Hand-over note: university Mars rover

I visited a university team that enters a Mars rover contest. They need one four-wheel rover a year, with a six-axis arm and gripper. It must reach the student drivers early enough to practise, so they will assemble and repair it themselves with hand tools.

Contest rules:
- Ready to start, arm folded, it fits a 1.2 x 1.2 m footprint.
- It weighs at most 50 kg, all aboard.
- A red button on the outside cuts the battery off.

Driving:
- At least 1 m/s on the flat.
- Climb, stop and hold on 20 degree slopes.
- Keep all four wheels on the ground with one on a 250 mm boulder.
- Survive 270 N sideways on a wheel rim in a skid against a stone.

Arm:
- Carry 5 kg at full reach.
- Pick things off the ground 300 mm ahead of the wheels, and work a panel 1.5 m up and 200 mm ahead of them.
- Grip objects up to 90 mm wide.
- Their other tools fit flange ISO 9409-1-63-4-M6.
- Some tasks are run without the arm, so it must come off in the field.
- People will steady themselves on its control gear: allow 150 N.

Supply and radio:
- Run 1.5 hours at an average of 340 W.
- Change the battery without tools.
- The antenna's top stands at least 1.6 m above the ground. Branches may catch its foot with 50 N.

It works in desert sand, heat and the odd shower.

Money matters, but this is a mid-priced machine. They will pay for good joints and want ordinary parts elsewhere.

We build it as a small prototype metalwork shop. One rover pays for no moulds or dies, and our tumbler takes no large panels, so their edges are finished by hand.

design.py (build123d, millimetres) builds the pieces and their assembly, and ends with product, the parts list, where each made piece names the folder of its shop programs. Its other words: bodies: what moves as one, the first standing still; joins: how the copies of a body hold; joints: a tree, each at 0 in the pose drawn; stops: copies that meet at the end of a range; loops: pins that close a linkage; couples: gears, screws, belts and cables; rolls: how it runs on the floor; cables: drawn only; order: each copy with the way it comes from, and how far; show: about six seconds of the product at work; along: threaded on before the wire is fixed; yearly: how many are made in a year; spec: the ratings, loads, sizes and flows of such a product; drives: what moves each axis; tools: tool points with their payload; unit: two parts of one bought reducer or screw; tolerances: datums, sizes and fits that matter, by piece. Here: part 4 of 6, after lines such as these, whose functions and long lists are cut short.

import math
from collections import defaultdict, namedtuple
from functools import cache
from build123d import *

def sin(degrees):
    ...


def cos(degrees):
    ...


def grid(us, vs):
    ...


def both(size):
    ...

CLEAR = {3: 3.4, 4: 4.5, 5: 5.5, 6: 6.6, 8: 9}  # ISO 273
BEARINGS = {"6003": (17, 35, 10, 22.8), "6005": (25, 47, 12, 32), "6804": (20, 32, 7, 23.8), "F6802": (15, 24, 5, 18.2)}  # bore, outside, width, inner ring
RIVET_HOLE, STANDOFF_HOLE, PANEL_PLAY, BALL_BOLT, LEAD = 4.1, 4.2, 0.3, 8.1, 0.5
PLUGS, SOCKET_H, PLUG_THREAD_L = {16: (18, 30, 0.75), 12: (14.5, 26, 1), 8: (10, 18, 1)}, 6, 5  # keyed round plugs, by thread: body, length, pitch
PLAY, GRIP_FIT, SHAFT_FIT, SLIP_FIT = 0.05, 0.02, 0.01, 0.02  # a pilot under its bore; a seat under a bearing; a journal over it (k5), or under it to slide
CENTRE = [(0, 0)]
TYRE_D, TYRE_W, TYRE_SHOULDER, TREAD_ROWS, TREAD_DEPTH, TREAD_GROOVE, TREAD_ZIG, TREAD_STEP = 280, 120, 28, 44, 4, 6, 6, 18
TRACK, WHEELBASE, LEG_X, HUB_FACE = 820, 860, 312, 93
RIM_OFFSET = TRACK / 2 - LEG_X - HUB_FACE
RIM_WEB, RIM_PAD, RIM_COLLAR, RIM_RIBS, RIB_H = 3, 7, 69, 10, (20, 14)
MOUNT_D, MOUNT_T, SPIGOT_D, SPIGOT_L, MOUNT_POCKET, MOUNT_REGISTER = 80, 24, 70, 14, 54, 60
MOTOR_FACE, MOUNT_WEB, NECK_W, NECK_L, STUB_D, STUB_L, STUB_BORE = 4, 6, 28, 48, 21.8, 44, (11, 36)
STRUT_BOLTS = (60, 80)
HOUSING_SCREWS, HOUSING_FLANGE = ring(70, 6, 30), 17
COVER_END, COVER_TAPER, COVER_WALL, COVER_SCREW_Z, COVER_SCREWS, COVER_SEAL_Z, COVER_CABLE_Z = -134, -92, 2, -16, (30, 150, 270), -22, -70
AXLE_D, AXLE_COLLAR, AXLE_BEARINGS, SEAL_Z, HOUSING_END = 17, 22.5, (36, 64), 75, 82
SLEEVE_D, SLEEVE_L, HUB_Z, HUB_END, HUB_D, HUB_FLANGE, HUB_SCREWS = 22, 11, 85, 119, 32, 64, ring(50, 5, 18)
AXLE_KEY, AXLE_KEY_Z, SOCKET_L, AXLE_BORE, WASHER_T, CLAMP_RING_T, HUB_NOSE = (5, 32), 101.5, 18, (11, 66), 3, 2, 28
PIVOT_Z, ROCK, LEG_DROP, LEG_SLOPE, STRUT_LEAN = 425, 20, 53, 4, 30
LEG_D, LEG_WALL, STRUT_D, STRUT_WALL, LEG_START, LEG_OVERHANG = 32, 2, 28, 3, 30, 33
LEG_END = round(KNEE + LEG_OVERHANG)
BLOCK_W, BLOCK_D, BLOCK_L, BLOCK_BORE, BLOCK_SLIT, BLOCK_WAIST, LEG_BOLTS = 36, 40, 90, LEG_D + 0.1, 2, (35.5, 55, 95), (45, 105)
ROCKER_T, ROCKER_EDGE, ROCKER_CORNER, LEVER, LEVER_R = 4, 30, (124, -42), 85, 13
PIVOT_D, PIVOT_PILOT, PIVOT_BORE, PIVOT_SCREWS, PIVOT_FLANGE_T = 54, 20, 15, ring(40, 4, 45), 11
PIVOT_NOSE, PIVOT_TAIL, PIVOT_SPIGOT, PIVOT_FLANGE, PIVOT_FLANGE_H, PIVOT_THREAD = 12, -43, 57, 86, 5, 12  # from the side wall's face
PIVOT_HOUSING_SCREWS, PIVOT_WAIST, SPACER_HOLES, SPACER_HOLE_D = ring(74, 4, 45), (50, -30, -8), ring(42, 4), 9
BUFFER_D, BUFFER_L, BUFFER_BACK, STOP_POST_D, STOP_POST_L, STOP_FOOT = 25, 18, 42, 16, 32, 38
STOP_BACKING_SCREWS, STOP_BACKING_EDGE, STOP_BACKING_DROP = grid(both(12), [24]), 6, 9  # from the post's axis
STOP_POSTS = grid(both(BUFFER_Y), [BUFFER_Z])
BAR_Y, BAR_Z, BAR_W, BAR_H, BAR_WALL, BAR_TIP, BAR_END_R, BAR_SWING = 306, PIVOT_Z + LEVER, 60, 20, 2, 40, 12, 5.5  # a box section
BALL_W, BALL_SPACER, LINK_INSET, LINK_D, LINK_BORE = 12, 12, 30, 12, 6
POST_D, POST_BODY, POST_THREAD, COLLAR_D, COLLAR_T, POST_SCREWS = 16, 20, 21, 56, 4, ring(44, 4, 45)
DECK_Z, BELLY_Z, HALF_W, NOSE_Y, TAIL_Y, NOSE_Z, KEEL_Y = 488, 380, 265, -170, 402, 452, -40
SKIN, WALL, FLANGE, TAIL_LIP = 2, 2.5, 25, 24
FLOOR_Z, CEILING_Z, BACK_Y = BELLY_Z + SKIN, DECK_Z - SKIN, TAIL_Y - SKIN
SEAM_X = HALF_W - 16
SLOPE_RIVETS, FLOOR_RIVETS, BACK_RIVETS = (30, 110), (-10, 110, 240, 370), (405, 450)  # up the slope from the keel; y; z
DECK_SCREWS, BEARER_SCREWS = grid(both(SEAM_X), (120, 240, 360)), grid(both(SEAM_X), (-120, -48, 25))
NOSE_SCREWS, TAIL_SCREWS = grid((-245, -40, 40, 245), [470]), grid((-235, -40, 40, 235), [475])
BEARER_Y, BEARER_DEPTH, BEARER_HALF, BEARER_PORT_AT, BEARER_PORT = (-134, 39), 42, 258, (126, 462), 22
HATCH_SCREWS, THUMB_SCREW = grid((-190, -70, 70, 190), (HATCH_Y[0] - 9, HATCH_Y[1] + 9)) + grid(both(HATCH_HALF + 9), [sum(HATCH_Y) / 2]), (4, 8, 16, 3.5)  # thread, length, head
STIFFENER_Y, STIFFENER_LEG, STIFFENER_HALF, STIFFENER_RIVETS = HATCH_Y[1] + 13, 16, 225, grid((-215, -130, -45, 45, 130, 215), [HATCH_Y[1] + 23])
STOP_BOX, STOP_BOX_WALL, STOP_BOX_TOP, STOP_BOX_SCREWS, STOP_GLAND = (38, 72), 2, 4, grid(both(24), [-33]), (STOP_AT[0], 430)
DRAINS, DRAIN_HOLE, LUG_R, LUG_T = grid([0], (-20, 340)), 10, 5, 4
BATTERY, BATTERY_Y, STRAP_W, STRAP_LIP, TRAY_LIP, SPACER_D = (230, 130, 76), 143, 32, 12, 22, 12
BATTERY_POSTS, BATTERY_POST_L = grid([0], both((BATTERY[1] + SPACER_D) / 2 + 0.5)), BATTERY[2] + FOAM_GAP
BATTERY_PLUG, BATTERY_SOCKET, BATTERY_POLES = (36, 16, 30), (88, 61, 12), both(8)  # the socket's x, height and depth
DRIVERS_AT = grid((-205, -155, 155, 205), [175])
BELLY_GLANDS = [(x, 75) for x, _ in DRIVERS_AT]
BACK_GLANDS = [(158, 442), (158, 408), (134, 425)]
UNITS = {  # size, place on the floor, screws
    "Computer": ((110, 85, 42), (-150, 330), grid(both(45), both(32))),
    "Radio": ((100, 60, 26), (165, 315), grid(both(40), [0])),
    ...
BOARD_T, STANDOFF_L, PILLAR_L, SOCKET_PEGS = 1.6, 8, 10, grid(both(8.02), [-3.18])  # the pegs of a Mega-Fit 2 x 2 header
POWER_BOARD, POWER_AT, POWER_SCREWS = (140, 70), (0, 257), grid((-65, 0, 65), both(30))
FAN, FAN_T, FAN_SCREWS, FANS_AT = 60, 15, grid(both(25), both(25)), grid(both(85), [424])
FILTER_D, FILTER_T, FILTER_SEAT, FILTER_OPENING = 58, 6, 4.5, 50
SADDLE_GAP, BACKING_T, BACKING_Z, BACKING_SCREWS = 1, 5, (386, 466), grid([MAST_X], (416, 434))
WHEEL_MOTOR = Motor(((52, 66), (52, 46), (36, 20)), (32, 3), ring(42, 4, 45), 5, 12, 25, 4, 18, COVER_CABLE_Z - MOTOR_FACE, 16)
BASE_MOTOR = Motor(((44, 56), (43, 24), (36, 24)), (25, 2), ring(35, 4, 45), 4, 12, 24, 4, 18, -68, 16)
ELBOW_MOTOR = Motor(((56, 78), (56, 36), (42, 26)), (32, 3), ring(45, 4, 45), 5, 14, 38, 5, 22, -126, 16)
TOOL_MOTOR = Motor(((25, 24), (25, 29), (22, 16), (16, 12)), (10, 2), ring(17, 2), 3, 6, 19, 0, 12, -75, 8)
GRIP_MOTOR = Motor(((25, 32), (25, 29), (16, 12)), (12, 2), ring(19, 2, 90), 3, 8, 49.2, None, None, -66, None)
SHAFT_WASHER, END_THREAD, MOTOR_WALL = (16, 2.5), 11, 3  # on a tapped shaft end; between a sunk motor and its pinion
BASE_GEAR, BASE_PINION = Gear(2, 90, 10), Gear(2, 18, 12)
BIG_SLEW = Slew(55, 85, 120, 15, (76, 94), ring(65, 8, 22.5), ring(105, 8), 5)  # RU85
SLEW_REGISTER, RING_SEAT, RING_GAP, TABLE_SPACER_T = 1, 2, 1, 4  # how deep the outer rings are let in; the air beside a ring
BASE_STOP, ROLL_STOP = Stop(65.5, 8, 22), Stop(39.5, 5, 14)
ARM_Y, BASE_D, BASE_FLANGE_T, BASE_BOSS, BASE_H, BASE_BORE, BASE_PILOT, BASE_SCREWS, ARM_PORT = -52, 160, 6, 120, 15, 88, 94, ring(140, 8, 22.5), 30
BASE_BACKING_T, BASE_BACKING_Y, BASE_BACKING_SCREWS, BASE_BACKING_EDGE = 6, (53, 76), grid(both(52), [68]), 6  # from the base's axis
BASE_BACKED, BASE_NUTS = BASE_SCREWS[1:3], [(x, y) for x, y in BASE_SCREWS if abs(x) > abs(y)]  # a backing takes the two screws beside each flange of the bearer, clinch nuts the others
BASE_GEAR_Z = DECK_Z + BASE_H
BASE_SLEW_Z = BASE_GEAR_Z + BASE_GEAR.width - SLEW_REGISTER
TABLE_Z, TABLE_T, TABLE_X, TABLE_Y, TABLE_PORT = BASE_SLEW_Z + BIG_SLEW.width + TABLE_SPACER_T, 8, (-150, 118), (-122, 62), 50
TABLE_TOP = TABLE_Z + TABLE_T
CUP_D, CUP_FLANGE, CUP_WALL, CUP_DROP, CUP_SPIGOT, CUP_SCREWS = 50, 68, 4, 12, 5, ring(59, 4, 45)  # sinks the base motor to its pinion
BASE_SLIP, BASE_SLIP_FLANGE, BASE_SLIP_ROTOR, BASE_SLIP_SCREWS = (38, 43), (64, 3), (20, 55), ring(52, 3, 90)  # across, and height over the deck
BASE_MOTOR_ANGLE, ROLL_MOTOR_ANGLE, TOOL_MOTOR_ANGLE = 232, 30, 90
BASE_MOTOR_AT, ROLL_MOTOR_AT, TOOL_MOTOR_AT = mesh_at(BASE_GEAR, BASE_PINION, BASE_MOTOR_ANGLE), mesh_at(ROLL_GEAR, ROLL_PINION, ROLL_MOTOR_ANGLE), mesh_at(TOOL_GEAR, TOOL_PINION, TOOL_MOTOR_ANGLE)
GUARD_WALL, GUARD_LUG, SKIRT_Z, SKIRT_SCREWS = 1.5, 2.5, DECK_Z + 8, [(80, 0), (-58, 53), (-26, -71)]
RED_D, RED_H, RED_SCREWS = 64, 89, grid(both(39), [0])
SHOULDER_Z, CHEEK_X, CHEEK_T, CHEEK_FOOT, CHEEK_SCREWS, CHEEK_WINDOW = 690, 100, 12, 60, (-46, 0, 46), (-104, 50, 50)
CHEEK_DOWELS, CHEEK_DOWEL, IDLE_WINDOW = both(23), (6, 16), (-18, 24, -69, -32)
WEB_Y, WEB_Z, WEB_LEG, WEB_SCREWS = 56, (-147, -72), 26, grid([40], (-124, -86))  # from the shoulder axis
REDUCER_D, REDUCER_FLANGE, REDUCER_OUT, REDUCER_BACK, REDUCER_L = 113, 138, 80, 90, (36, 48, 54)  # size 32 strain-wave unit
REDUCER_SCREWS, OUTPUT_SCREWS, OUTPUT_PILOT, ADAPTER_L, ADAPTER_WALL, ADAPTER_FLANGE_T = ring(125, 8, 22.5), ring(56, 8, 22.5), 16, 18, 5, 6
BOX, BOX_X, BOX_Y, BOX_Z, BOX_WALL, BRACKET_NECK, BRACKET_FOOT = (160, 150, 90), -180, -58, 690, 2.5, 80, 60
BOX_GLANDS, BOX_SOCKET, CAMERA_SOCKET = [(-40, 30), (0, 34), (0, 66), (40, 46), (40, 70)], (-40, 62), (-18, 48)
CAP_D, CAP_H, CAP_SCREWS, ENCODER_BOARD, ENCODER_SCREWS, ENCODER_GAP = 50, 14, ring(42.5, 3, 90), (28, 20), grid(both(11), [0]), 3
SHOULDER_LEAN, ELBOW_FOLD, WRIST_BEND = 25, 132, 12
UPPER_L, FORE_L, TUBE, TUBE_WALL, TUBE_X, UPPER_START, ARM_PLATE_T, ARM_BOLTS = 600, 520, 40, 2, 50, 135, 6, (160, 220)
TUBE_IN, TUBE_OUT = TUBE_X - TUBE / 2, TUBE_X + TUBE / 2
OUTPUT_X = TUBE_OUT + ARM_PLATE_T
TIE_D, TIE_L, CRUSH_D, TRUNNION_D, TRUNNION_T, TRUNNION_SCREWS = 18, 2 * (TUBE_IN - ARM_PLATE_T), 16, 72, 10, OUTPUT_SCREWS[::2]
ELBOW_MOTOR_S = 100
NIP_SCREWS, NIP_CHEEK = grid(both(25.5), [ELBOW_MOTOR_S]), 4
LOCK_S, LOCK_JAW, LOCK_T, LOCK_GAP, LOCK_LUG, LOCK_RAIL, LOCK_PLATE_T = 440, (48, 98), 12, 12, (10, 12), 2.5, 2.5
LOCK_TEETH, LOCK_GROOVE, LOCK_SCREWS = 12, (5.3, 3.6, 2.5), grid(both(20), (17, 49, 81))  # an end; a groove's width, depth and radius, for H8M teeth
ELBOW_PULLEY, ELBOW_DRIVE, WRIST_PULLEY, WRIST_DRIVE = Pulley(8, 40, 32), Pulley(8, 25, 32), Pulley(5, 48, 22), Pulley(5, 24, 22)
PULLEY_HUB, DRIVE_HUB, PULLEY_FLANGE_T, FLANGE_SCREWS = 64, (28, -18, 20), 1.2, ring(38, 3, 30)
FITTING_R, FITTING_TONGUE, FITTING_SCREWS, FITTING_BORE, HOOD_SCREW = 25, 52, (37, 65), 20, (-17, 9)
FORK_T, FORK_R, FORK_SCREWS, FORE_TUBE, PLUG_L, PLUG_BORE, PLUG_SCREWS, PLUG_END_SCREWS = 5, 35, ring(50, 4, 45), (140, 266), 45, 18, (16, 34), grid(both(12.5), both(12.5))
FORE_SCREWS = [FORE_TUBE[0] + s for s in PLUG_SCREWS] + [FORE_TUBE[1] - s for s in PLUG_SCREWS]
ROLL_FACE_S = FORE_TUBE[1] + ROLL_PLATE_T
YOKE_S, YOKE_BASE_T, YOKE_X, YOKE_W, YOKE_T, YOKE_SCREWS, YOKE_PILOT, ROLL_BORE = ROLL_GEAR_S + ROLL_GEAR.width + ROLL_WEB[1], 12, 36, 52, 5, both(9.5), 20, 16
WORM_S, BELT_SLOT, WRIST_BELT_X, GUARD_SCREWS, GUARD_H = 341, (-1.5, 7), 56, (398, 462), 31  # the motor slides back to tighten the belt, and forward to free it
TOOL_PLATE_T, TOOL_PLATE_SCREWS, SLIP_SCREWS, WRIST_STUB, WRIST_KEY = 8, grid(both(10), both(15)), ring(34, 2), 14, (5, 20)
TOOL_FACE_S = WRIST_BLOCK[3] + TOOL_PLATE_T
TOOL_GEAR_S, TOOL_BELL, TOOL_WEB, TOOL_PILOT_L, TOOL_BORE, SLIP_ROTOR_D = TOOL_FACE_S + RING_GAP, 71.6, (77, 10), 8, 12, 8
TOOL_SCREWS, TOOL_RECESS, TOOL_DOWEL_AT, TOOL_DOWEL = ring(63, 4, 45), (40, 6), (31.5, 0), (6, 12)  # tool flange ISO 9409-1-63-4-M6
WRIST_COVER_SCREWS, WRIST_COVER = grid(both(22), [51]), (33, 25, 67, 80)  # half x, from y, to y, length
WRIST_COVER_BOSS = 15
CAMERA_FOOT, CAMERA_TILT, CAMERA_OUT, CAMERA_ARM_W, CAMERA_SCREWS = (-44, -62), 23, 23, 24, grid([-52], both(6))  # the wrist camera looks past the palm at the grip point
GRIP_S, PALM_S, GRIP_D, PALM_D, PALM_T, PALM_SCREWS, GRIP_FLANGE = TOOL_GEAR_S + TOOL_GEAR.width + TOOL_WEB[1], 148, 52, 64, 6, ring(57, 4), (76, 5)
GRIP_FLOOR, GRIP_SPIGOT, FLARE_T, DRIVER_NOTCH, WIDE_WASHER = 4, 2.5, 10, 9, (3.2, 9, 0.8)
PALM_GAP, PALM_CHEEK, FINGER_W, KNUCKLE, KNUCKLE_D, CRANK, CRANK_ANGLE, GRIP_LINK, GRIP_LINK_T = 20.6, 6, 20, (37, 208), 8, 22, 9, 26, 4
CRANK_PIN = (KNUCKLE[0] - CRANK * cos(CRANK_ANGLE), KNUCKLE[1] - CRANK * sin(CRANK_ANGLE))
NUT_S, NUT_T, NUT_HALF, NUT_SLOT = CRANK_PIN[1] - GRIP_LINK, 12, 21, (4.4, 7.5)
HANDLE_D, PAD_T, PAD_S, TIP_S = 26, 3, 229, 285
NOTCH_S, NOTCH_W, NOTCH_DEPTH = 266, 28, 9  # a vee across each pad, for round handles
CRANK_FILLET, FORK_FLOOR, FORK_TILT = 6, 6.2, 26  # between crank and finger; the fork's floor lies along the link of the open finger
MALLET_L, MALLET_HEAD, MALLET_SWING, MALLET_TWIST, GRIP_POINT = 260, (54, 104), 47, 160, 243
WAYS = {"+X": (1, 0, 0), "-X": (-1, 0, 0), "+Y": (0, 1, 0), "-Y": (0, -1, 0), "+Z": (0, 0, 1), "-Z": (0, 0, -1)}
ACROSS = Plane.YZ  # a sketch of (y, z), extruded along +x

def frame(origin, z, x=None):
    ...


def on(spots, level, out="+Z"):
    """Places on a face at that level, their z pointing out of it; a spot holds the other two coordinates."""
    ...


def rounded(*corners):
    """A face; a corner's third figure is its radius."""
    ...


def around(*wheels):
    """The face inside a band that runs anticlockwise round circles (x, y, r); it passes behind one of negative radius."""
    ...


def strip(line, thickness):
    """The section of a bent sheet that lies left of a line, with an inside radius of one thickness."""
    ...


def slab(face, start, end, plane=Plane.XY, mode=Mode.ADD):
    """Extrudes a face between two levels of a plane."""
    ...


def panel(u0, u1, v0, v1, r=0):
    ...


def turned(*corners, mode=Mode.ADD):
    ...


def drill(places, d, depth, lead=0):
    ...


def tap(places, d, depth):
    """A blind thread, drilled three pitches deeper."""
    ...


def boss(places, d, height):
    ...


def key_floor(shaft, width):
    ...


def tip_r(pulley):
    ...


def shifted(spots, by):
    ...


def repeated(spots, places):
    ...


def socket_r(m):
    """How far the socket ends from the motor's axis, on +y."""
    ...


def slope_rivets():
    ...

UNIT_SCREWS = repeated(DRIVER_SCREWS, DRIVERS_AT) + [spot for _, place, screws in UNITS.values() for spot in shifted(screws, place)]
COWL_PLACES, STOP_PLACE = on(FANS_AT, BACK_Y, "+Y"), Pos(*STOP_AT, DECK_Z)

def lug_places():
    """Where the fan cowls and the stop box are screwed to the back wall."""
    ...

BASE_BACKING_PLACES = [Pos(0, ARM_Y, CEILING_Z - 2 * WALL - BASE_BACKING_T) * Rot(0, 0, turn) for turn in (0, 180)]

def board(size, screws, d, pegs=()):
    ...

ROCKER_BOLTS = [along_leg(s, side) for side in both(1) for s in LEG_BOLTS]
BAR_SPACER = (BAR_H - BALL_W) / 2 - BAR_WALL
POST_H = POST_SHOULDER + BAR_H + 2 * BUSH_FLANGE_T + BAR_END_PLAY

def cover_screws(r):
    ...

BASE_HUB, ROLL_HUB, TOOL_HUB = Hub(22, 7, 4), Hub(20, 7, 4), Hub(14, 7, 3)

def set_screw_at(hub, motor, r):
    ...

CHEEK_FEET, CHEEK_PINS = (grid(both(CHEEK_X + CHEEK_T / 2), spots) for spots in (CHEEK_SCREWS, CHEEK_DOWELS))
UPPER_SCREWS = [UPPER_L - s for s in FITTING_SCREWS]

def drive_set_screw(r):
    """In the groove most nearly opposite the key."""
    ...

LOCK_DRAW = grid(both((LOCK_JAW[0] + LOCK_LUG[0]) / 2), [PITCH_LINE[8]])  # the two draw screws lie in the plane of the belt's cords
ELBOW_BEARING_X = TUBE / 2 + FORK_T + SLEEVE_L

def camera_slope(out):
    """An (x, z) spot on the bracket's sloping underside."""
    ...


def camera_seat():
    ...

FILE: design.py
def make_camera_bracket():
    """Lies on the tool plate at z = 0."""
    with BuildPart() as bracket:
        slab(strip([camera_slope(CAMERA_OUT + 11), camera_slope(0), (CAMERA_FOOT[0], 0)], WALL), *both(CAMERA_ARM_W / 2), Plane.XZ)
        drill(on(CAMERA_SCREWS, WALL), CLEAR[3], WALL)
        drill([camera_seat() * Pos(0, 0, WALL)], 12 + PANEL_PLAY, WALL)
    return bracket.part


def make_wrist_cover():
    """Over the tool motor; stands on z = 0 and reaches back along -z. A slot lets it slide on and off over the locked plug."""
    half, low, top, long = WRIST_COVER
    shape = lambda w: rounded((w - half, low + w, 8 - w), (half - w, low + w, 8 - w), (half - w, top - w, 16 - w), (w - half, top - w, 16 - w))
    with BuildPart() as room:
        slab(shape(1.5), -long, 0)
        slab(rounded((1.5 - half, 1), (1.5 - half, 1.5 - long, 22), (half - 1.5, 1.5 - long, 22), (half - 1.5, 1)), -top, -low, Plane.XZ, Mode.INTERSECT)
    with BuildPart() as cover:
        slab(shape(0), -long, 0)
        slab(rounded((-half, 1), (-half, -long, 23.5), (half, -long, 23.5), (half, 1)), -top, -low, Plane.XZ, Mode.INTERSECT)
        add(room.part, mode=Mode.SUBTRACT)
        boss(on(WRIST_COVER_SCREWS, 0, "-Z"), 8, WRIST_COVER_BOSS)
        for x, y in WRIST_COVER_SCREWS:
            slab(panel(x, math.copysign(half - 1, x), y - 1.5, y + 1.5), -WRIST_COVER_BOSS, 0)
        drill(on(WRIST_COVER_SCREWS, 0), 2.3, WRIST_COVER_BOSS - 2)
        slot = [(0, z, (PLUGS[TOOL_MOTOR.plug][0] + 1) / 2) for z in (TOOL_MOTOR.socket + TOOL_PLATE_T - MOTOR_WALL, 0)]
        slab(around(*slot), -low - 1.5, -low, Plane.XZ, Mode.SUBTRACT)
    return cover.part


def make_gripper_housing():
    """From the tool flange at z = 0, ISO 9409-1-63-4-M6; the notches let a straight driver reach the flange's screws."""
    r, long, spigot, (wide, thick) = GRIP_D / 2, PALM_S - GRIP_S, (TOOL_RECESS[0] - PLAY) / 2, GRIP_FLANGE
    with BuildPart() as housing:
        turned((TOOL_BORE / 2, -GRIP_SPIGOT), (spigot, -GRIP_SPIGOT, LEAD), (spigot, 0), (wide / 2, 0, LEAD), (wide / 2, thick, LEAD), (r, thick), (r, long - FLARE_T), (PALM_D / 2, long - FLARE_T),
               (PALM_D / 2, long, LEAD), (r - 2, long, LEAD), (r - 2, GRIP_FLOOR), (TOOL_BORE / 2, GRIP_FLOOR))
        drill(on(TOOL_SCREWS, thick), CLEAR[6], thick)
        drill(on([TOOL_DOWEL_AT], thick), TOOL_DOWEL[0] + SLIP_FIT, thick)
        drill(on(TOOL_SCREWS, long), DRIVER_NOTCH, FLARE_T)
        tap(on(PALM_SCREWS, long), 3, 6)
    return housing.part


def make_palm():
    y, s = KNUCKLE
    with BuildPart() as palm:
        turned((0, PALM_S - 2), (GRIP_D / 2 - 2.15, PALM_S - 2, LEAD), (GRIP_D / 2 - 2.15, PALM_S), (PALM_D / 2, PALM_S), (PALM_D / 2, PALM_S + PALM_T - 2, LEAD), (0, PALM_S + PALM_T - 2))
        cheek = rounded((-26, PALM_S + 1), (26, PALM_S + 1), (26, PALM_S + 10), (y + 11, s - 8, 10), (y + 11, s + 12, 11), (10, s + 12, 4), (7, s - 10, 5), (-7, s - 10, 5), (-10, s + 12, 4),
                        (-y - 11, s + 12, 11), (-y - 11, s - 8, 10), (-26, PALM_S + 10))
        for x in (PALM_GAP / 2, -PALM_GAP / 2 - PALM_CHEEK):
            slab(cheek, x, x + PALM_CHEEK, ACROSS)
        drill(on(grid(both(y), [s]), PALM_D / 2, "+X"), 5.1, PALM_D)
        drill(on(CENTRE, PALM_S + PALM_T - 2), GRIP_MOTOR.pilot[0] + 0.2, PALM_T)
        drill(on(GRIP_MOTOR.screws + PALM_SCREWS, PALM_S + PALM_T - 2), CLEAR[3], PALM_T)
        drill(on(TOOL_SCREWS, PALM_S + PALM_T - 2), DRIVER_NOTCH, PALM_T)
    return palm.part


def make_gripper_nut():
    slot, inner = NUT_SLOT
    with BuildPart() as nut:
        slab(panel(-FINGER_W / 2, FINGER_W / 2, -NUT_HALF, NUT_HALF), -NUT_T / 2, NUT_T / 2)
        for side in both(1):
            slab(around((0, side * (inner + slot / 2), slot / 2), (0, side * (NUT_HALF + 5), slot / 2)), -NUT_T / 2, NUT_T / 2, mode=Mode.SUBTRACT)
        drill(on(CENTRE, NUT_T / 2), 8, NUT_T)
        drill(on(grid(both(CRANK_PIN[0]), [0]), FINGER_W / 2, "+X"), 4, FINGER_W)
    return nut.part


def make_gripper_link():
    with BuildPart() as link:
        slab(around((0, 0, 5.5), (0, GRIP_LINK, 5.5)), 0, GRIP_LINK_T)
        drill(on(grid([0], (0, GRIP_LINK)), GRIP_LINK_T), 4.1, GRIP_LINK_T)
    return link.part


def pad_line(depth):
    """The gripping face on +y, or the line so deep behind it: flat, then a vee."""
    y, slope = HANDLE_D / 2 + depth, math.degrees(math.atan2(NOTCH_DEPTH, NOTCH_W / 2))
    lip = NOTCH_W / 2 + depth * sin(slope / 2) / cos(slope / 2)
    return [(y, PAD_S), (y, NOTCH_S - lip), (HANDLE_D / 2 + NOTCH_DEPTH + depth / cos(slope), NOTCH_S), (y, NOTCH_S + lip), (y, TIP_S)]


def make_finger():
    """The finger on +y, as (y, z) in the hand's frame."""
    y, s = KNUCKLE
    face, half = HANDLE_D / 2 + PAD_T, FINGER_W / 2
    with BuildPart() as finger:
        slab(around((*CRANK_PIN, 6), (y, s, 9)), -half, half, ACROSS)
        slab(rounded((y + 9, s), (y + 2, NOTCH_S + 2, 20), (face + 7, TIP_S, 3), *pad_line(PAD_T)[:0:-1], (face, PAD_S - 3, 2), (y - 9, s + 4)), -half, half, ACROSS)
        fillet(finger.edges().filter_by(Axis.X).sort_by_distance((0, y - 9, s + 4))[0], CRANK_FILLET)
        slab(Pos(*CRANK_PIN) * Rot(0, 0, FORK_TILT) * panel(-8, FORK_FLOOR, -12, 9), -NUT_SLOT[0] / 2, NUT_SLOT[0] / 2, ACROSS, Mode.SUBTRACT)  # the link's fork, open right through the crank
        drill(on([KNUCKLE], half, "+X"), KNUCKLE_D + 0.3, FINGER_W)
        drill(on([CRANK_PIN], half, "+X"), 3.97, FINGER_W)  # the palm's cheeks keep the pin in over the whole stroke
    return finger.part


def make_knuckle_sleeve():
    """Takes the bolt's squeeze between the palm's cheeks, and the finger turns on it."""
    bore, r = 5.1 / 2, KNUCKLE_D / 2
    with BuildPart() as sleeve:
        turned((bore, 0), (r, 0, 0.3), (r, PALM_GAP, 0.3), (bore, PALM_GAP))
    return sleeve.part


def make_finger_pad():
    """Cut from rubber as thick as the finger is wide."""
    with BuildPart() as pad:
        slab(rounded(*pad_line(0), *pad_line(PAD_T)[::-1]), 0, FINGER_W)
    return pad.part


# ================================================================ where everything goes, in the order of assembly
# Screws in tapped metal, but for the thumb screws, are set with medium threadlocker; through bolts have nylon-insert nuts.
PLACES, BODIES, JOINS, FASTENERS = defaultdict(list), defaultdict(list, chassis=[]), [], {}
STANDARDS = {"Cap screw": "ISO4762", "Button screw": "ISO7380", "Countersunk screw": "ISO10642", "Set screw": "ISO4026", "Tapping screw": "TAPPING"}


def figures(vector):
    return [round(v, 4) for v in vector]


def way_of(place, way="+Z"):
    return figures((place * Pos(*WAYS[way])).position - place.position)


def spot(place, *offset):
    return figures((place * Pos(*offset)).position)


def at(place, spots, level, out="+Z"):
    return [place * local for local in on(spots, level, out)]


def side(x, way=1):
    """A plate's place across a link: its y runs along the link, its z along x or against it."""
    return frame((x, 0, 0), (way, 0, 0), (0, way, 0))


def up(z):
    return Pos(0, 0, z)


def plug_place(motor, place):
    return at(place, [(0, motor.socket)], socket_r(motor), "+Y")[0]


FLIP = Rot(180, 0, 0)


class Bench:
    """Steps of assembly. A way is given in the piece's own directions."""

    def __init__(self, body):
        self.body, self.steps = body, []

    def copy(self, piece, place, body=None):
        PLACES[piece].append(place)
        name = f"{piece}-{len(PLACES[piece])}"
        BODIES[body or self.body].append(name)
        return name

    def step(self, names, way, travel):
        self.steps.append({"put": names, "from": way, "travel": travel} if self.steps else {"put": names})

    def put(self, piece, place, way="+Z", travel=40, body=None, join=None):
        name = self.copy(piece, place, body)
        self.step([name], way_of(place, way), travel)
        if join:
            JOINS.append([name, *join])
        return name

    def put_all(self, piece, places, way="+Z", travel=20, body=None, join=None):
        batches = defaultdict(list)
        for place in places:
            batches[tuple(way_of(place, way))].append(self.copy(piece, place, body))
        for direction, names in batches.items():
            self.step(names, list(direction), travel)
            JOINS.extend([name, *join] for name in names if join)
        return [name for names in batches.values() for name in names]

    def unit(self, place, way, travel, *parts):
        """The parts of one bought unit: (piece, body), with a turn about z as a third."""
        names = [self.copy(piece, place * Rot(0, 0, sum(turn)), body) for piece, body, *turn in parts]
        self.step(names, way_of(place, way), travel)
        return names

    def bearing(self, size, place, way, outer_body, inner_body, seat, travel=30):
        outer, inner = self.unit(place, way, travel, (f"Bearing {size} outer", outer_body), (f"Bearing {size} inner", inner_body))
        JOINS.append([outer, seat, "press"])
        return inner

    def take(self, other, way, travel, path=None):
        name = "group " + other.steps[0].get("group", other.steps[0].get("put", [""])[0]).removeprefix("group ") + "+"
        self.steps.append({"group": name, "steps": other.steps})
        first = len(self.steps) == 1
        self.steps.append({"put": ["@" + name]} if first else {"put": ["@" + name], "path": path} if path else {"put": ["@" + name], "from": list(way), "travel": travel})

    def screws(self, kind, d, length, places, body=None):
        size = f"{d}x{length}" if kind == "Tapping screw" else f"M{d}x{length}"
        FASTENERS[f"{kind} {size}"] = f"{STANDARDS[kind]} {size}"
        return self.put_all(f"{kind} {size}", places, "+Z", length + 2, body)

    def bolts(self, d, length, places, grip, body=None):
        self.screws("Cap screw", d, length, places, body)
        FASTENERS[f"Lock nut M{d}"] = f"ISO10511 M{d}"
        self.put_all(f"Lock nut M{d}", [place * up(-grip) * FLIP for place in places], "+Z", length - grip + 2, body)

    def clinch(self, d, places, sheet):
        FASTENERS[f"Clinch nut M{d}"] = f"CLINCH M{d}"
        self.put_all(f"Clinch nut M{d}", places, "+Z", 5, join=(sheet, "press"))

    def dowels(self, d, length, places, seat, way="+Z", body=None):
        FASTENERS[f"Dowel {d}x{length}"] = f"ISO2338 {d}x{length}"
        self.put_all(f"Dowel {d}x{length}", places, way, length + 2, body, (seat, "press"))

    def glands(self, piece, places, wall):
        self.put_all(piece, places, "+Z", 12)
        self.put_all(f"{piece} nut", [place * up(-wall) * FLIP for place in places], "+Z", 8)

    def plug(self, motor, place, body=None):
        self.put(f"Motor plug M{motor.plug}", plug_place(motor, place), "+Z", PLUGS[motor.plug][1], body)

    def pinion(self, piece, shaft, hub, motor, body):
        place = shaft * up(motor.length - hub.length) * FLIP
        self.put(piece, place, "-Z", 30, body)
        seat = motor.shaft * (0.5 if motor.drive else 0.4)
        length = round(hub.d / 2 - seat - 0.9)
        self.screws("Set screw", hub.screw, length, [place * screw for screw in set_screw_at(hub, motor, seat + length)], body)

    def ties(self, piece, places, tube, body):
        names = [self.copy(piece, place, body) for place in places]
        self.steps.append({"put": names, "in_place": "tied"})
        JOINS.extend([name, tube, "tie"] for name in names)

    def encoder(self, place, board=True):
        bench = Bench(self.body)
        bench.put("Encoder cap", place)
        if board:
            bench.put("Encoder board", place * up(ENCODER_GAP + BOARD_T) * FLIP, "+Z", 15)
            bench.screws("Tapping screw", 2.2, 6.5, at(place, ENCODER_SCREWS, ENCODER_GAP, "-Z"))
        self.take(bench, way_of(place), 20)
        self.screws("Cap screw", 3, 16, at(place, CAP_SCREWS, CAP_H - 3))


CAP, BUTTON, SUNK = "Cap screw", "Button screw", "Countersunk screw"
WORLD, UPWARD = Location(), (0, 0, 1)
SIDES, ENDS = {-1: "right", 1: "left"}, {-1: "front", 1: "rear"}
WHEELS = [(sx, sy, f"{ENDS[sy]} {SIDES[sx]} wheel") for sx in SIDES for sy in ENDS]
TURRET = Pos(0, ARM_Y, 0)
SHOULDER = TURRET * up(SHOULDER_Z)
UPPER = SHOULDER * Rot(SHOULDER_LEAN, 0, 0)
ELBOW = UPPER * up(UPPER_L)
FORE = ELBOW * Rot(ELBOW_FOLD, 0, 0)
HAND = FORE * up(FORE_L) * Rot(WRIST_BEND, 0, 0)
MALLET = HAND * up(GRIP_POINT) * Rot(0, -MALLET_SWING, 0)
BOX_PLACE = TURRET * frame((BOX_X, BOX_Y, BOX_Z), (-1, 0, 0), (0, -1, 0))
BASE_MOTOR_PLACE = TURRET * frame((*BASE_MOTOR_AT, TABLE_Z - CUP_DROP), (0, 0, -1), (-1, 0, 0))
SHOULDER_MOTOR_PLACE = SHOULDER * frame((OUTPUT_X + REDUCER_L[1] + ADAPTER_L, 0, 0), (-1, 0, 0), (0, 1, 0))
ELBOW_MOTOR_PLACE = UPPER * up(ELBOW_MOTOR_S) * side(-TUBE_IN) * Rot(0, 0, -90)
ROLL_MOTOR_PLACE = FORE * Pos(*ROLL_MOTOR_AT, ROLL_FACE_S - MOTOR_WALL) * Rot(0, 0, 90)
WORM_PLACE = FORE * up(WORM_S) * side(YOKE_X)
TOOL_MOTOR_PLACE = HAND * Pos(*TOOL_MOTOR_AT, TOOL_FACE_S - MOTOR_WALL) * Rot(0, 0, 180)
GRIP_MOTOR_PLACE = HAND * up(PALM_S - 2)
CAMERA_PLACE = HAND * up(TOOL_FACE_S) * camera_seat()
TRAY = Pos(0, BATTERY_Y, FLOOR_Z + SKIN)
BATTERY_PLUG_PLACE = at(TRAY, [BATTERY_SOCKET[:2]], BATTERY[1] / 2, "+Y")[0]
HARNESS_PLUG_PLACE, CAMERA_PLUG_PLACE = at(BOX_PLACE, [BOX_SOCKET, CAMERA_SOCKET], -BOX[0] / 2, "-X")


def drive_place(sx, sy):
    strut = Vector(0, -sy * sin(STRUT_LEAN), cos(STRUT_LEAN))
    return frame((sx * LEG_X, sy * WHEELBASE / 2, TYRE_D / 2), (sx, 0, 0), strut.cross(Vector(sx, 0, 0)))


def leg_place(sx, sy):
    return frame((sx * LEG_X, 0, PIVOT_Z - LEG_DROP), (0, sy * cos(LEG_SLOPE), -sin(LEG_SLOPE)), (-sy, 0, 0))


def build_chassis(rover):
    belly = Bench("chassis")
    sheet = belly.put("Belly", WORLD)
    belly.clinch(4, on(NOSE_SCREWS, NOSE_Y + 2 * SKIN, "+Y") + on(TAIL_SCREWS, BACK_Y - SKIN, "-Y") + [lug * up(-SKIN) * FLIP for lug in lug_places()], sheet)
    belly.glands("Gland", on([STOP_GLAND], BACK_Y - SKIN, "-Y"), SKIN)
    belly.put_all("Drain valve", on(DRAINS, BELLY_Z, "-Z"), "+Z", 10, join=(sheet, "snap"))
    belly.put("Mast backing", on(CENTRE, BACK_Y - SKIN, "-Y")[0], "+Z", 10)
    belly.screws(BUTTON, 4, 8, on(BACKING_SCREWS, BACK_Y, "+Y"))
    rover.take(belly, UPWARD, 0)
    for sx, name in SIDES.items():
        if sx > 0:
            rover.put("Cross tube", frame((0, 0, PIVOT_Z), (1, 0, 0)), "+Z", 560)
            bearer = Bench("chassis")
            sheet, under = bearer.put("Bearer", WORLD), CEILING_Z - 2 * WALL
            bearer.clinch(6, on(shifted(BASE_NUTS, (0, ARM_Y)), under, "-Z"), sheet)
            bearer.clinch(4, on(BEARER_SCREWS + shifted(BASE_SLIP_SCREWS, (0, ARM_Y)), under, "-Z"), sheet)
            for backing in BASE_BACKING_PLACES:
                bearer.put("Base backing", backing, "-Z")
                bearer.screws(BUTTON, 4, 8, at(backing, BASE_BACKING_SCREWS, BASE_BACKING_T + WALL))
            bearer.put("Port grommet", on([BEARER_PORT_AT], BEARER_Y[1], "+Y")[0], "+Z", 10)
            rover.take(bearer, (1, 0, 0), 560)
        wall, inside = Bench("chassis"), "+X" if sx < 0 else "-X"
        sheet = wall.put(f"{name.title()} wall", side(sx * HALF_W))
        wall.clinch(4, on([s for s in DECK_SCREWS if s[0] * sx > 0], CEILING_Z - WALL, "-Z"), sheet)
        wall.clinch(5, on(shifted(PIVOT_HOUSING_SCREWS, (0, PIVOT_Z)), sx * (HALF_W - WALL), inside), sheet)
        for stop in at(side(sx * HALF_W, sx), STOP_POSTS, 0):
            wall.put("Stop backing", stop * up(-WALL - BACKING_T), "-Z")
            wall.screws(BUTTON, 4, 8, at(stop, STOP_BACKING_SCREWS, 0))
            post = wall.put("Stop post", stop)
            wall.screws(BUTTON, 8, 20, [stop * up(-WALL - BACKING_T) * FLIP])
            wall.put("Buffer", stop * up(STOP_POST_L - BUFFER_L), join=(post, "glue"))
        rover.take(wall, (sx, 0, 0), 40)
    rover.put_all("Rivet", slope_rivets() + on(grid(both(SEAM_X), FLOOR_RIVETS), BELLY_Z, "-Z") + on(grid(both(SEAM_X), BACK_RIVETS), BACK_Y, "+Y"), "+Z", 12)

    for sx, name in SIDES.items():
        place, rocker, cartridge = up(PIVOT_Z) * side(sx * HALF_W, sx), f"{name} rocker", Bench("chassis")
        housing = cartridge.put("Pivot housing", place)
        inners = [cartridge.bearing("6005", place * up(PIVOT_TAIL), "-Z", "chassis", rocker, housing)]
        cartridge.put("Pivot spacer", place * up(PIVOT_TAIL + BEARINGS["6005"][2]), "+Z", 60, rocker)
        inners.append(cartridge.bearing("6005", place * up(PIVOT_NOSE - BEARINGS["6005"][2]), "+Z", "chassis", rocker, housing))
        shaft = cartridge.put("Pivot shaft", place, "+Z", 80, rocker)
        JOINS.extend([inner, shaft, "press"] for inner in inners)
        cartridge.put("Slotted nut", place * up(PIVOT_TAIL) * FLIP, "+Z", 20, rocker)
        rover.take(cartridge, (sx, 0, 0), 70)
        rover.screws(CAP, 5, 12, at(place, PIVOT_HOUSING_SCREWS, PIVOT_FLANGE_H))

    rover.put_all("Motor driver", on(DRIVERS_AT, FLOOR_Z), "+Z", 120)
    for name, (_, place, _) in UNITS.items():
        rover.put(name, Pos(*place, FLOOR_Z), "+Z", 120)
    power, pillars = Bench("chassis"), shifted(POWER_SCREWS, POWER_AT)
    power.put("Power board", Pos(*POWER_AT, FLOOR_Z + PILLAR_L))
    power.put_all("Pillar", on(pillars, FLOOR_Z), "-Z")
    power.screws(CAP, 3, 6, on(pillars, FLOOR_Z + PILLAR_L + BOARD_T))
    rover.take(power, UPWARD, 120)
    rover.screws(BUTTON, 3, 8, on(UNIT_SCREWS, BELLY_Z, "-Z"))  # units and power board are undone from below, and come out by the hatch
    rover.screws(BUTTON, 3, 6, on(pillars, BELLY_Z, "-Z"))
    rover.put("Fan", on(FANS_AT[:1], BACK_Y - SKIN, "-Y")[0], "+Y", 100)  # one draws in, the other blows out
    rover.put("Fan", on(FANS_AT[1:], BACK_Y - SKIN - FAN_T, "+Y")[0], "-Y", 100)
    rover.screws("Tapping screw", 4.8, 13, on(repeated(FAN_SCREWS, FANS_AT), BACK_Y, "+Y"))
    rover.glands("Large gland", on(BELLY_GLANDS, BELLY_Z, "-Z"), SKIN)
    rover.glands("Gland", on(BACK_GLANDS, BACK_Y, "+Y"), SKIN)
    rover.put("Battery tray", TRAY * up(-SKIN), "+Z", 120)
    rover.put_all("Battery post", at(TRAY, BATTERY_POSTS, 0), "+Z", 120)
    rover.screws(BUTTON, 4, 12, at(TRAY, BATTERY_POSTS, -2 * SKIN, "-Z"))
    rover.put("Doubler", up(CEILING_Z - WALL))
    deck = Bench("chassis")
    sheet = deck.put("Deck", WORLD)
    deck.clinch(4, on(HATCH_SCREWS, DECK_Z), sheet)
    deck.clinch(5, on(shifted(POST_SCREWS, (0, BAR_Y)), CEILING_Z, "-Z"), sheet)
    deck.put("Deck stiffener", WORLD, "-Z", 20)
    deck.put_all("Rivet", on(STIFFENER_RIVETS, DECK_Z), "+Z", 12)
    rover.take(deck, UPWARD, 60)
    rover.screws(BUTTON, 4, 8, on(DECK_SCREWS, DECK_Z) + on(NOSE_SCREWS, NOSE_Y, "-Y") + on(TAIL_SCREWS, TAIL_Y, "+Y"))
    rover.screws(BUTTON, 4, 12, on(BEARER_SCREWS, DECK_Z))
    for place in COWL_PLACES:
        cowl = Bench("chassis")
        cowl.put("Fan cowl", place)
        cowl.put("Fan filter", place * up((FILTER_SEAT - FILTER_T) / 2), "-Z", 10)
        rover.take(cowl, (0, 1, 0), 20)
    stop = Bench("chassis")
    stop.put("Stop box", STOP_PLACE)
    stop.put("Stop button", STOP_PLACE, "+Z", 45)
    stop.steps.append({"put": [stop.copy("Stop button nut", STOP_PLACE * up(-STOP_BOX_TOP) * Rot(0, 0, 90) * FLIP)], "path": [[0, 0, -36], [0, -45, 0]]})
    rover.take(stop, (0, 1, 0), 20)
    rover.screws(BUTTON, 4, 10, [lug * up(LUG_T) for lug in lug_places()])
    rover.unit(TURRET * up(DECK_Z), "+Z", 20, ("Base slip ring", "chassis"), ("Base slip ring rotor", "turret"))
    rover.screws(BUTTON, 4, 14, at(TURRET, BASE_SLIP_SCREWS, DECK_Z + BASE_SLIP_FLANGE[1]))

def build_leg(sx, sy, wheel):
    rocker, place = f"{SIDES[sx]} rocker", drive_place(sx, sy)
    hub = Bench(wheel)
    housing = hub.put("Bearing housing", place, body=rocker)
    inners = [hub.bearing("6003", place * up(AXLE_BEARINGS[0]), "-Z", rocker, wheel, housing, 45)]
    hub.put("Axle spacer", place * up(AXLE_BEARINGS[0] + BEARINGS["6003"][2]), "+Z", 45)
    inners.append(hub.bearing("6003", place * up(AXLE_BEARINGS[1]), "+Z", rocker, wheel, housing))
    axle = hub.put("Axle", place, "-Z", 115)
    JOINS.extend([inner, axle, "press"] for inner in inners)
    hub.put("Shaft seal", place * up(SEAL_Z), "+Z", 50, rocker, (housing, "press"))
    hub.put("Sleeve", place * up(HUB_Z - SLEEVE_L), "+Z", 50)
    cover = Bench(rocker)
    shell = cover.put("Motor cover", place)
    cover.put("O-ring", place * up(COVER_SEAL_Z), "+Z", 20, join=(shell, "press"))  # sprung into its groove, and squeezed 22% on the spigot
    cover.put("Grommet", at(place, [(0, COVER_CABLE_Z)], MOUNT_D / 2, "+Y")[0], "+Z", 10)
    drive = Bench(rocker)
    drive.put("Drive mount", place)
    drive.unit(place * up(MOTOR_FACE), "-Z", 70, ("Wheel gearmotor", rocker), ("Wheel gearmotor shaft", wheel))
    drive.screws(CAP, 5, 16, at(place, WHEEL_MOTOR.screws, MOTOR_FACE + MOUNT_WEB))
    drive.take(hub, (sx, 0, 0), 30)
    drive.screws(CAP, 4, 14, at(place, HOUSING_SCREWS, HOUSING_FLANGE))
    drive.put("Axle key", place * Pos(key_floor(AXLE_D, AXLE_KEY[0]), 0, AXLE_KEY_Z), "+X", 10, wheel)
    drive.put("Hub", place, "+Z", 40, wheel)
    drive.put("End washer", place * up(HUB_END), "+Z", 10, wheel)
    drive.screws(CAP, 6, 16, [place * up(HUB_END + WASHER_T)], wheel)
    drive.take(cover, (-sx, 0, 0), 125)
    drive.screws(BUTTON, 3, 8, [place * screw for screw in cover_screws(MOUNT_D / 2 - 0.5)])
    drive.plug(WHEEL_MOTOR, place * up(MOTOR_FACE))
    leg = Bench(rocker)
    tube = leg.put("Leg", leg_place(sx, sy))
    knee = leg.put("Knee", leg_place(sx, sy), "+Z", 20, join=(tube, "weld"))  # TIG, all round
    leg.put("Strut", frame(place.position, way_of(place, "+Y"), (-sy, 0, 0)), "-Z", 40, join=(knee, "weld"))  # TIG fillet round the cope
    leg.put("Tube plug", leg_place(sx, sy) * up(LEG_END), "+Z", 20, join=(knee, "press"))
    leg.put("Tube block", leg_place(sx, sy), "-Z", 100)
    leg.take(drive, way_of(place, "-Y"), 50)
    leg.bolts(5, 35, at(place, grid([0], STRUT_BOLTS), STRUT_D / 2), STRUT_D)
    return leg


def build_suspension(rover):
    post, bar = Pos(0, BAR_Y, FLOOR_Z), Bench("bar")
    rover.put("Post collar", Pos(0, BAR_Y, DECK_Z))
    rover.put("Bar post", post, "+Z", 120)
    rover.put("Bar washer", post * up(-SKIN) * FLIP)
    rover.screws(BUTTON, 8, 20, [post * up(-SKIN - WASHER_T) * FLIP])
    rover.screws(BUTTON, 5, 10, on(shifted(POST_SCREWS, (0, BAR_Y)), DECK_Z + COLLAR_T))
    box = bar.put("Differential bar", Pos(0, BAR_Y, BAR_Z))
    bar.put_all("Bar bush", on([(0, BAR_Y)], BAR_Z + BAR_H / 2) + on([(0, BAR_Y)], BAR_Z - BAR_H / 2, "-Z"), join=(box, "press"))
    rover.take(bar, UPWARD, 30)
    rover.put("Bar washer", post * up(POST_H))
    rover.screws(BUTTON, 8, 20, [post * up(POST_H + WASHER_T)])

    half = BLOCK_W / 2
    for sx, name in SIDES.items():
        rocker, place = Bench(f"{name} rocker"), up(PIVOT_Z) * side(sx * LEG_X, sx)
        rocker.put("Rocker plate", place * up(-half - ROCKER_T))
        for _, sy, wheel in [w for w in WHEELS if w[0] == sx]:
            rocker.take(build_leg(sx, sy, wheel), (sx, 0, 0), 60)
        rocker.put("Rocker spacer", place * up(-half))
        rocker.put("Rocker plate", place * up(half))
        rocker.bolts(6, 55, at(place, ROCKER_BOLTS, half + ROCKER_T), BLOCK_W + 2 * ROCKER_T)
        rover.take(rocker, (sx, 0, 0), 60)
        rover.screws(CAP, 6, 55, at(place, PIVOT_SCREWS, half + ROCKER_T), rocker.body)

        link, line, fork = Bench(f"{name} link"), frame((sx * LEG_X, 0, BAR_Z), (0, 1, 0)), [(sx * LEG_X, BAR_Y)]
        front, rear = frame(line.position, (sx, 0, 0), (0, 1, 0)), frame(spot(line, 0, 0, BAR_Y), UPWARD, (0, -1, 0))
        link.put("Link", line * up(LINK_INSET))
        link.put_all("Jam nut", [line * up(LINK_INSET) * FLIP, line * up(BAR_Y - LINK_INSET)])
        link.unit(front, "-X", 25, ("Rod end", link.body), ("Rod end ball", rocker.body))
        link.unit(rear, "-X", 25, ("Rod end", link.body), ("Rod end ball", "bar"))
        rover.take(link, UPWARD, 0, path=[[0, -45, 0], [0, 0, 60]])
        rover.put_all("Ball spacer", at(place, [(0, LEVER)], BALL_W / 2) + at(place, [(0, LEVER)], -half), "+Y", 30, rocker.body)
        rover.bolts(8, 55, at(place, [(0, LEVER)], half + ROCKER_T), BLOCK_W + 2 * ROCKER_T, rocker.body)
        rover.put_all("Bar spacer", on(fork, BAR_Z + BALL_W / 2) + on(fork, BAR_Z - BALL_W / 2 - BAR_SPACER), "+X" if sx > 0 else "-X", 25, "bar")
        rover.bolts(8, 35, on(fork, BAR_Z + BAR_H / 2), BAR_H, "bar")

    for sx, sy, name in WHEELS:
        wheel, place = Bench(name), drive_place(sx, sy) * up(HUB_FACE)
        rim = wheel.put("Rim", place)
        wheel.put("Tyre", place * up(RIM_OFFSET), "+Z", 150, join=(rim, "glue"))
        rover.take(wheel, (sx, 0, 0), 110)
        rover.put("Clamp ring", place * up(RIM_PAD), "+Z", 80, name)
        rover.screws(CAP, 5, 16, at(place, HUB_SCREWS, RIM_PAD + CLAMP_RING_T), name)


def slew_on(bench, name, place, sizes, fixed, moving, length):
    bench.unit(place, "+Z", 30, (f"{name} outer", fixed), (f"{name} inner", moving))
    bench.screws(CAP, sizes.thread, length, at(place, sizes.outer, sizes.width - sizes.thread - 0.4), fixed)


def build_turret(rover):
    """The whole arm lifts off after the inner ring's eight screws and two plugs; the base drive is then reached from below."""
    rover.put("Arm base", TURRET * up(DECK_Z))
    rover.screws(BUTTON, 6, 20, at(TURRET, BASE_SCREWS, DECK_Z + BASE_FLANGE_T))
    gear = rover.put("Base gear", TURRET * up(BASE_GEAR_Z))
    rover.dowels(*BASE_STOP[1:], at(TURRET, [(-BASE_STOP.r, 0)], BASE_GEAR_Z), gear)
    slew_on(rover, "Base ring", TURRET * up(BASE_SLEW_Z), BIG_SLEW, "chassis", "turret", 30)
    rover.put("Table spacer", TURRET * up(TABLE_Z - TABLE_SPACER_T), body="turret")
    turret, turn = Bench("turret"), 180 - BASE_MOTOR_ANGLE - 180 / BASE_PINION.teeth
    table, cup = turret.put("Turntable", TURRET * up(TABLE_Z)), TURRET * Pos(*BASE_MOTOR_AT, TABLE_Z)
    turret.dowels(*BASE_STOP[1:], at(TURRET, [(BASE_STOP.r, 0)], TABLE_TOP - BASE_STOP.length), table, "-Z")
    turret.dowels(*CHEEK_DOWEL, at(TURRET, CHEEK_PINS, TABLE_Z), table)
    turret.put("Motor cup", cup, "-Z", 20)
    turret.screws(BUTTON, 4, 10, at(cup, CUP_SCREWS, -CUP_WALL, "-Z"))
    turret.unit(BASE_MOTOR_PLACE, "-Z", 50, ("Base gearmotor", "turret"), ("Base gearmotor shaft", "base pinion", turn))
    turret.screws(SUNK, 4, 12, at(BASE_MOTOR_PLACE, BASE_MOTOR.screws, CUP_WALL))
    turret.pinion("Base pinion", BASE_MOTOR_PLACE * Rot(0, 0, turn), BASE_HUB, BASE_MOTOR, "base pinion")
    turret.put("Gear skirt", TURRET * up(TABLE_Z), "-Z", 45)
    turret.screws("Tapping screw", 2.9, 16, at(TURRET, SKIRT_SCREWS, TABLE_TOP))
    cover = TURRET * Pos(*BASE_MOTOR_AT, TABLE_TOP)
    turret.put("Base motor cover", cover, "+Z", 100)
    turret.screws(CAP, 4, 10, at(cover, RED_SCREWS, 4))
    turret.plug(BASE_MOTOR, BASE_MOTOR_PLACE)
    idle = Bench("turret")
    cheek_plate = idle.put("Idle cheek", SHOULDER * side(-CHEEK_X - CHEEK_T))
    idle.bearing("6003", SHOULDER * side(-CHEEK_X, -1), "-Z", "turret", "upper arm", cheek_plate)
    turret.take(idle, UPWARD, 100)
    turret.put("Drive cheek", SHOULDER * side(CHEEK_X), "+Y", 40)
    turret.screws(CAP, 6, 20, at(TURRET, CHEEK_FEET, TABLE_Z, "-Z"))
    web = Bench("turret")
    sheet = web.put("Turret web", SHOULDER)
    web.clinch(4, at(SHOULDER, WEB_SCREWS, CHEEK_X - WALL, "-X") + at(SHOULDER, WEB_SCREWS, WALL - CHEEK_X, "+X"), sheet)
    turret.take(web, (0, 1, 0), 50)
    turret.screws(CAP, 4, 20, at(SHOULDER, WEB_SCREWS, CHEEK_X + CHEEK_T, "+X") + at(SHOULDER, WEB_SCREWS, -CHEEK_X - CHEEK_T, "-X"))
    rover.take(turret, UPWARD, 50)
    rover.screws(CAP, 5, 25, at(TURRET, BIG_SLEW.inner, TABLE_TOP), "turret")
    JOINS.append([rover.put("Table grommet", TURRET * up(TABLE_TOP), "+Z", 15, "turret", (table, "press")), "Base slip ring rotor-1", "press"])


def build_upper_tube(sx):
    bench, place, fitting = Bench("upper arm"), UPPER * Pos(sx * TUBE_X, 0, 0) * Rot(0, 0, 90 + 90 * sx), ELBOW * side(sx * TUBE_IN, sx)
    bench.put("Upper tube", place)
    bench.put_all("Crush sleeve", at(place, grid([0], ARM_BOLTS), TUBE_WALL - TUBE / 2, "+X"), "+Z", TUBE + 5)
    seat = bench.put("Elbow fitting", fitting, "+Y", FITTING_TONGUE + 10)
    bench.screws(BUTTON, 6, 10, at(place, grid([0], UPPER_SCREWS), TUBE / 2, "+X") + at(place, grid([0], UPPER_SCREWS), -TUBE / 2, "-X"))
    return bench, bench.bearing("6003", ELBOW * side(sx * ELBOW_BEARING_X, sx), "+Z", "upper arm", "forearm", seat, 40)


def fit_elbow_belt(arm):
    """At the drive's peak the belt pulls 1790 N; the twelve teeth in mesh, and the twelve in each jaw, bear 2660 N."""
    belt = arm.copy("Elbow belt", UPPER)
    arm.steps.append({"put": [belt], "in_place": "wound"})
    lean = math.degrees(math.asin((tip_r(ELBOW_PULLEY) - tip_r(ELBOW_DRIVE)) / (UPPER_L - ELBOW_MOTOR_S)))
    # The lock rides with the belt, from 135 toward the shoulder to 16 toward the elbow, clear of ties and pulleys; it is listed with the arm
    lock = at(UPPER * up(ELBOW_MOTOR_S) * Rot(-lean, 0, 0), [(0, LOCK_S - ELBOW_MOTOR_S)], tip_r(ELBOW_DRIVE), "+Y")[0]
    jaws = [lock * Rot(0, 0, turn) * Pos(0, LOCK_GAP / 2, 0) for turn in (0, 180)]
    for jaw in jaws:
        arm.put("Belt lock", jaw, "-Z", 10)
        arm.put("Belt lock plate", jaw * up(LOCK_RAIL), "+Z", 20)
        arm.screws(CAP, 4, 10, at(jaw, LOCK_SCREWS, LOCK_RAIL + LOCK_PLATE_T))
    arm.screws(CAP, 5, 40, [screw for jaw in jaws for screw in at(jaw, LOCK_DRAW[1:], LOCK_LUG[1], "+Y")])
    guard = Bench("upper arm")
    shell = guard.put("Nip guard", UPPER)
    guard.put_all("Insert", at(UPPER, NIP_SCREWS, TIE_L / 2, "+X"), "+Z", 8, join=(shell, "press"))
    arm.take(guard, way_of(UPPER, "-Z"), 60)
    arm.screws(BUTTON, 3, 10, at(UPPER, NIP_SCREWS, TUBE_IN, "+X"))


def build_upper_arm():
    """Stacked from the -x side; the belt is threaded in last."""
    arm, across = Bench("upper arm"), (1, 0, 0)
    arm.put("Shoulder plate", UPPER * side(-OUTPUT_X))
    trunnion = arm.put("Shoulder trunnion", UPPER * side(-OUTPUT_X, -1), "+Z", 15)
    arm.screws(CAP, 8, 16, at(UPPER * side(-OUTPUT_X, -1), TRUNNION_SCREWS, -ARM_PLATE_T, "-Z"))
    arm.put("Magnet", UPPER * side(3 - CHEEK_X - CHEEK_T, -1), "+Z", 10, join=(trunnion, "glue"))
    tube, near = build_upper_tube(-1)
    arm.take(tube, across, 30)
    drive = Bench("upper arm")
    drive.put("Pulley plate", UPPER * side(-TUBE_IN))
    drive.unit(ELBOW_MOTOR_PLACE, "-Z", 50, ("Elbow gearmotor", "upper arm"), ("Elbow gearmotor shaft", "elbow drive", 90))
    drive.screws(BUTTON, 5, 16, at(ELBOW_MOTOR_PLACE, ELBOW_MOTOR.screws, ARM_PLATE_T))
    pulley, place, half = Bench("elbow drive"), UPPER * up(ELBOW_MOTOR_S) * side(0), ELBOW_DRIVE.width / 2
    pulley.put("Elbow drive pulley", place)
    pulley.put("Pulley flange", place * up(half), "+Z", 25)
    pulley.put("Pulley flange", place * up(-half - PULLEY_FLANGE_T), "-Z", 15)
    pulley.screws(BUTTON, 3, 6, at(place, FLANGE_SCREWS, half + PULLEY_FLANGE_T) + at(place, FLANGE_SCREWS, -half - PULLEY_FLANGE_T, "-Z"))
    drive.take(pulley, across, 40)
    drive.screws("Set screw", 4, 16, [place * screw for screw in drive_set_screw(ELBOW_MOTOR.shaft / 2 + 16)], "elbow drive")
    arm.take(drive, across, 160)
    arm.put_all("Arm tie", at(UPPER, grid([0], ARM_BOLTS), -TIE_L / 2, "+X"))
    arm.screws(CAP, 8, 70, at(UPPER, grid([0], ARM_BOLTS), -OUTPUT_X, "-X"))
    shaft = arm.put("Elbow shaft", FORE * side(0, -1), "+Z", 130, "forearm", (near, "press"))
    arm.put("Magnet", FORE * side(3 - TUBE_OUT, -1), "+Z", 10, "forearm", (shaft, "glue"))
    arm.put("Sleeve", FORE * side(-ELBOW_BEARING_X), "+Z", 100, "forearm")
    fork, face = Bench("forearm"), TUBE / 2 + FORK_T
    fork.put("Forearm tube", FORE)
    fork.put_all("Forearm plug", [FORE * up(FORE_TUBE[0]) * FLIP, FORE * up(FORE_TUBE[1])], "+Z", PLUG_L + 10)
    fork.put("Fork plate", FORE * side(-face), "-Z", 20)
    fork.put("Elbow pulley", FORE * side(0), "+Z", 20)
    fork.screws(BUTTON, 6, 16, at(FORE, FORK_SCREWS + grid([0], FORE_SCREWS), -face, "-X"))
    arm.take(fork, across, 100)
    arm.put("Fork plate", FORE * side(TUBE / 2), "+Z", 40, "forearm")
    arm.screws(BUTTON, 6, 16, at(FORE, FORK_SCREWS + grid([0], FORE_SCREWS), face, "+X"), "forearm")
    arm.put("Sleeve", FORE * side(face), "+Z", 30, "forearm")
    plate = Bench("upper arm")
    seat = plate.put("Pulley plate", UPPER * side(TIE_L / 2))
    JOINS.append([plate.bearing("6804", UPPER * up(ELBOW_MOTOR_S) * side(TIE_L / 2 - 1), "+Z", "upper arm", "elbow drive", seat), "Elbow drive pulley-1", "press"])
    arm.take(plate, across, 30)
    arm.take(build_upper_tube(1)[0], across, 40)
    arm.put("Shoulder plate", UPPER * side(TUBE_OUT), "+Z", 20)
    arm.screws(CAP, 8, 70, at(UPPER, grid([0], ARM_BOLTS), OUTPUT_X, "+X"))
    end = FORE * side(ELBOW_BEARING_X + BEARINGS["6003"][2])
    arm.put("End washer", end, "+Z", 35, "forearm")
    arm.screws(CAP, 6, 16, [end * up(WASHER_T)], "forearm")
    fit_elbow_belt(arm)
    arm.put("Pulley hood", ELBOW, "+Z", 80)
    arm.screws(CAP, 4, 12, at(ELBOW, grid(both(TUBE_IN + HOOD_SCREW[1]), [HOOD_SCREW[0]]), FITTING_R + 5, "+Y"))
    arm.encoder(ELBOW * side(-TUBE_OUT, -1))
    arm.encoder(ELBOW * side(TUBE_OUT), board=False)
    return arm
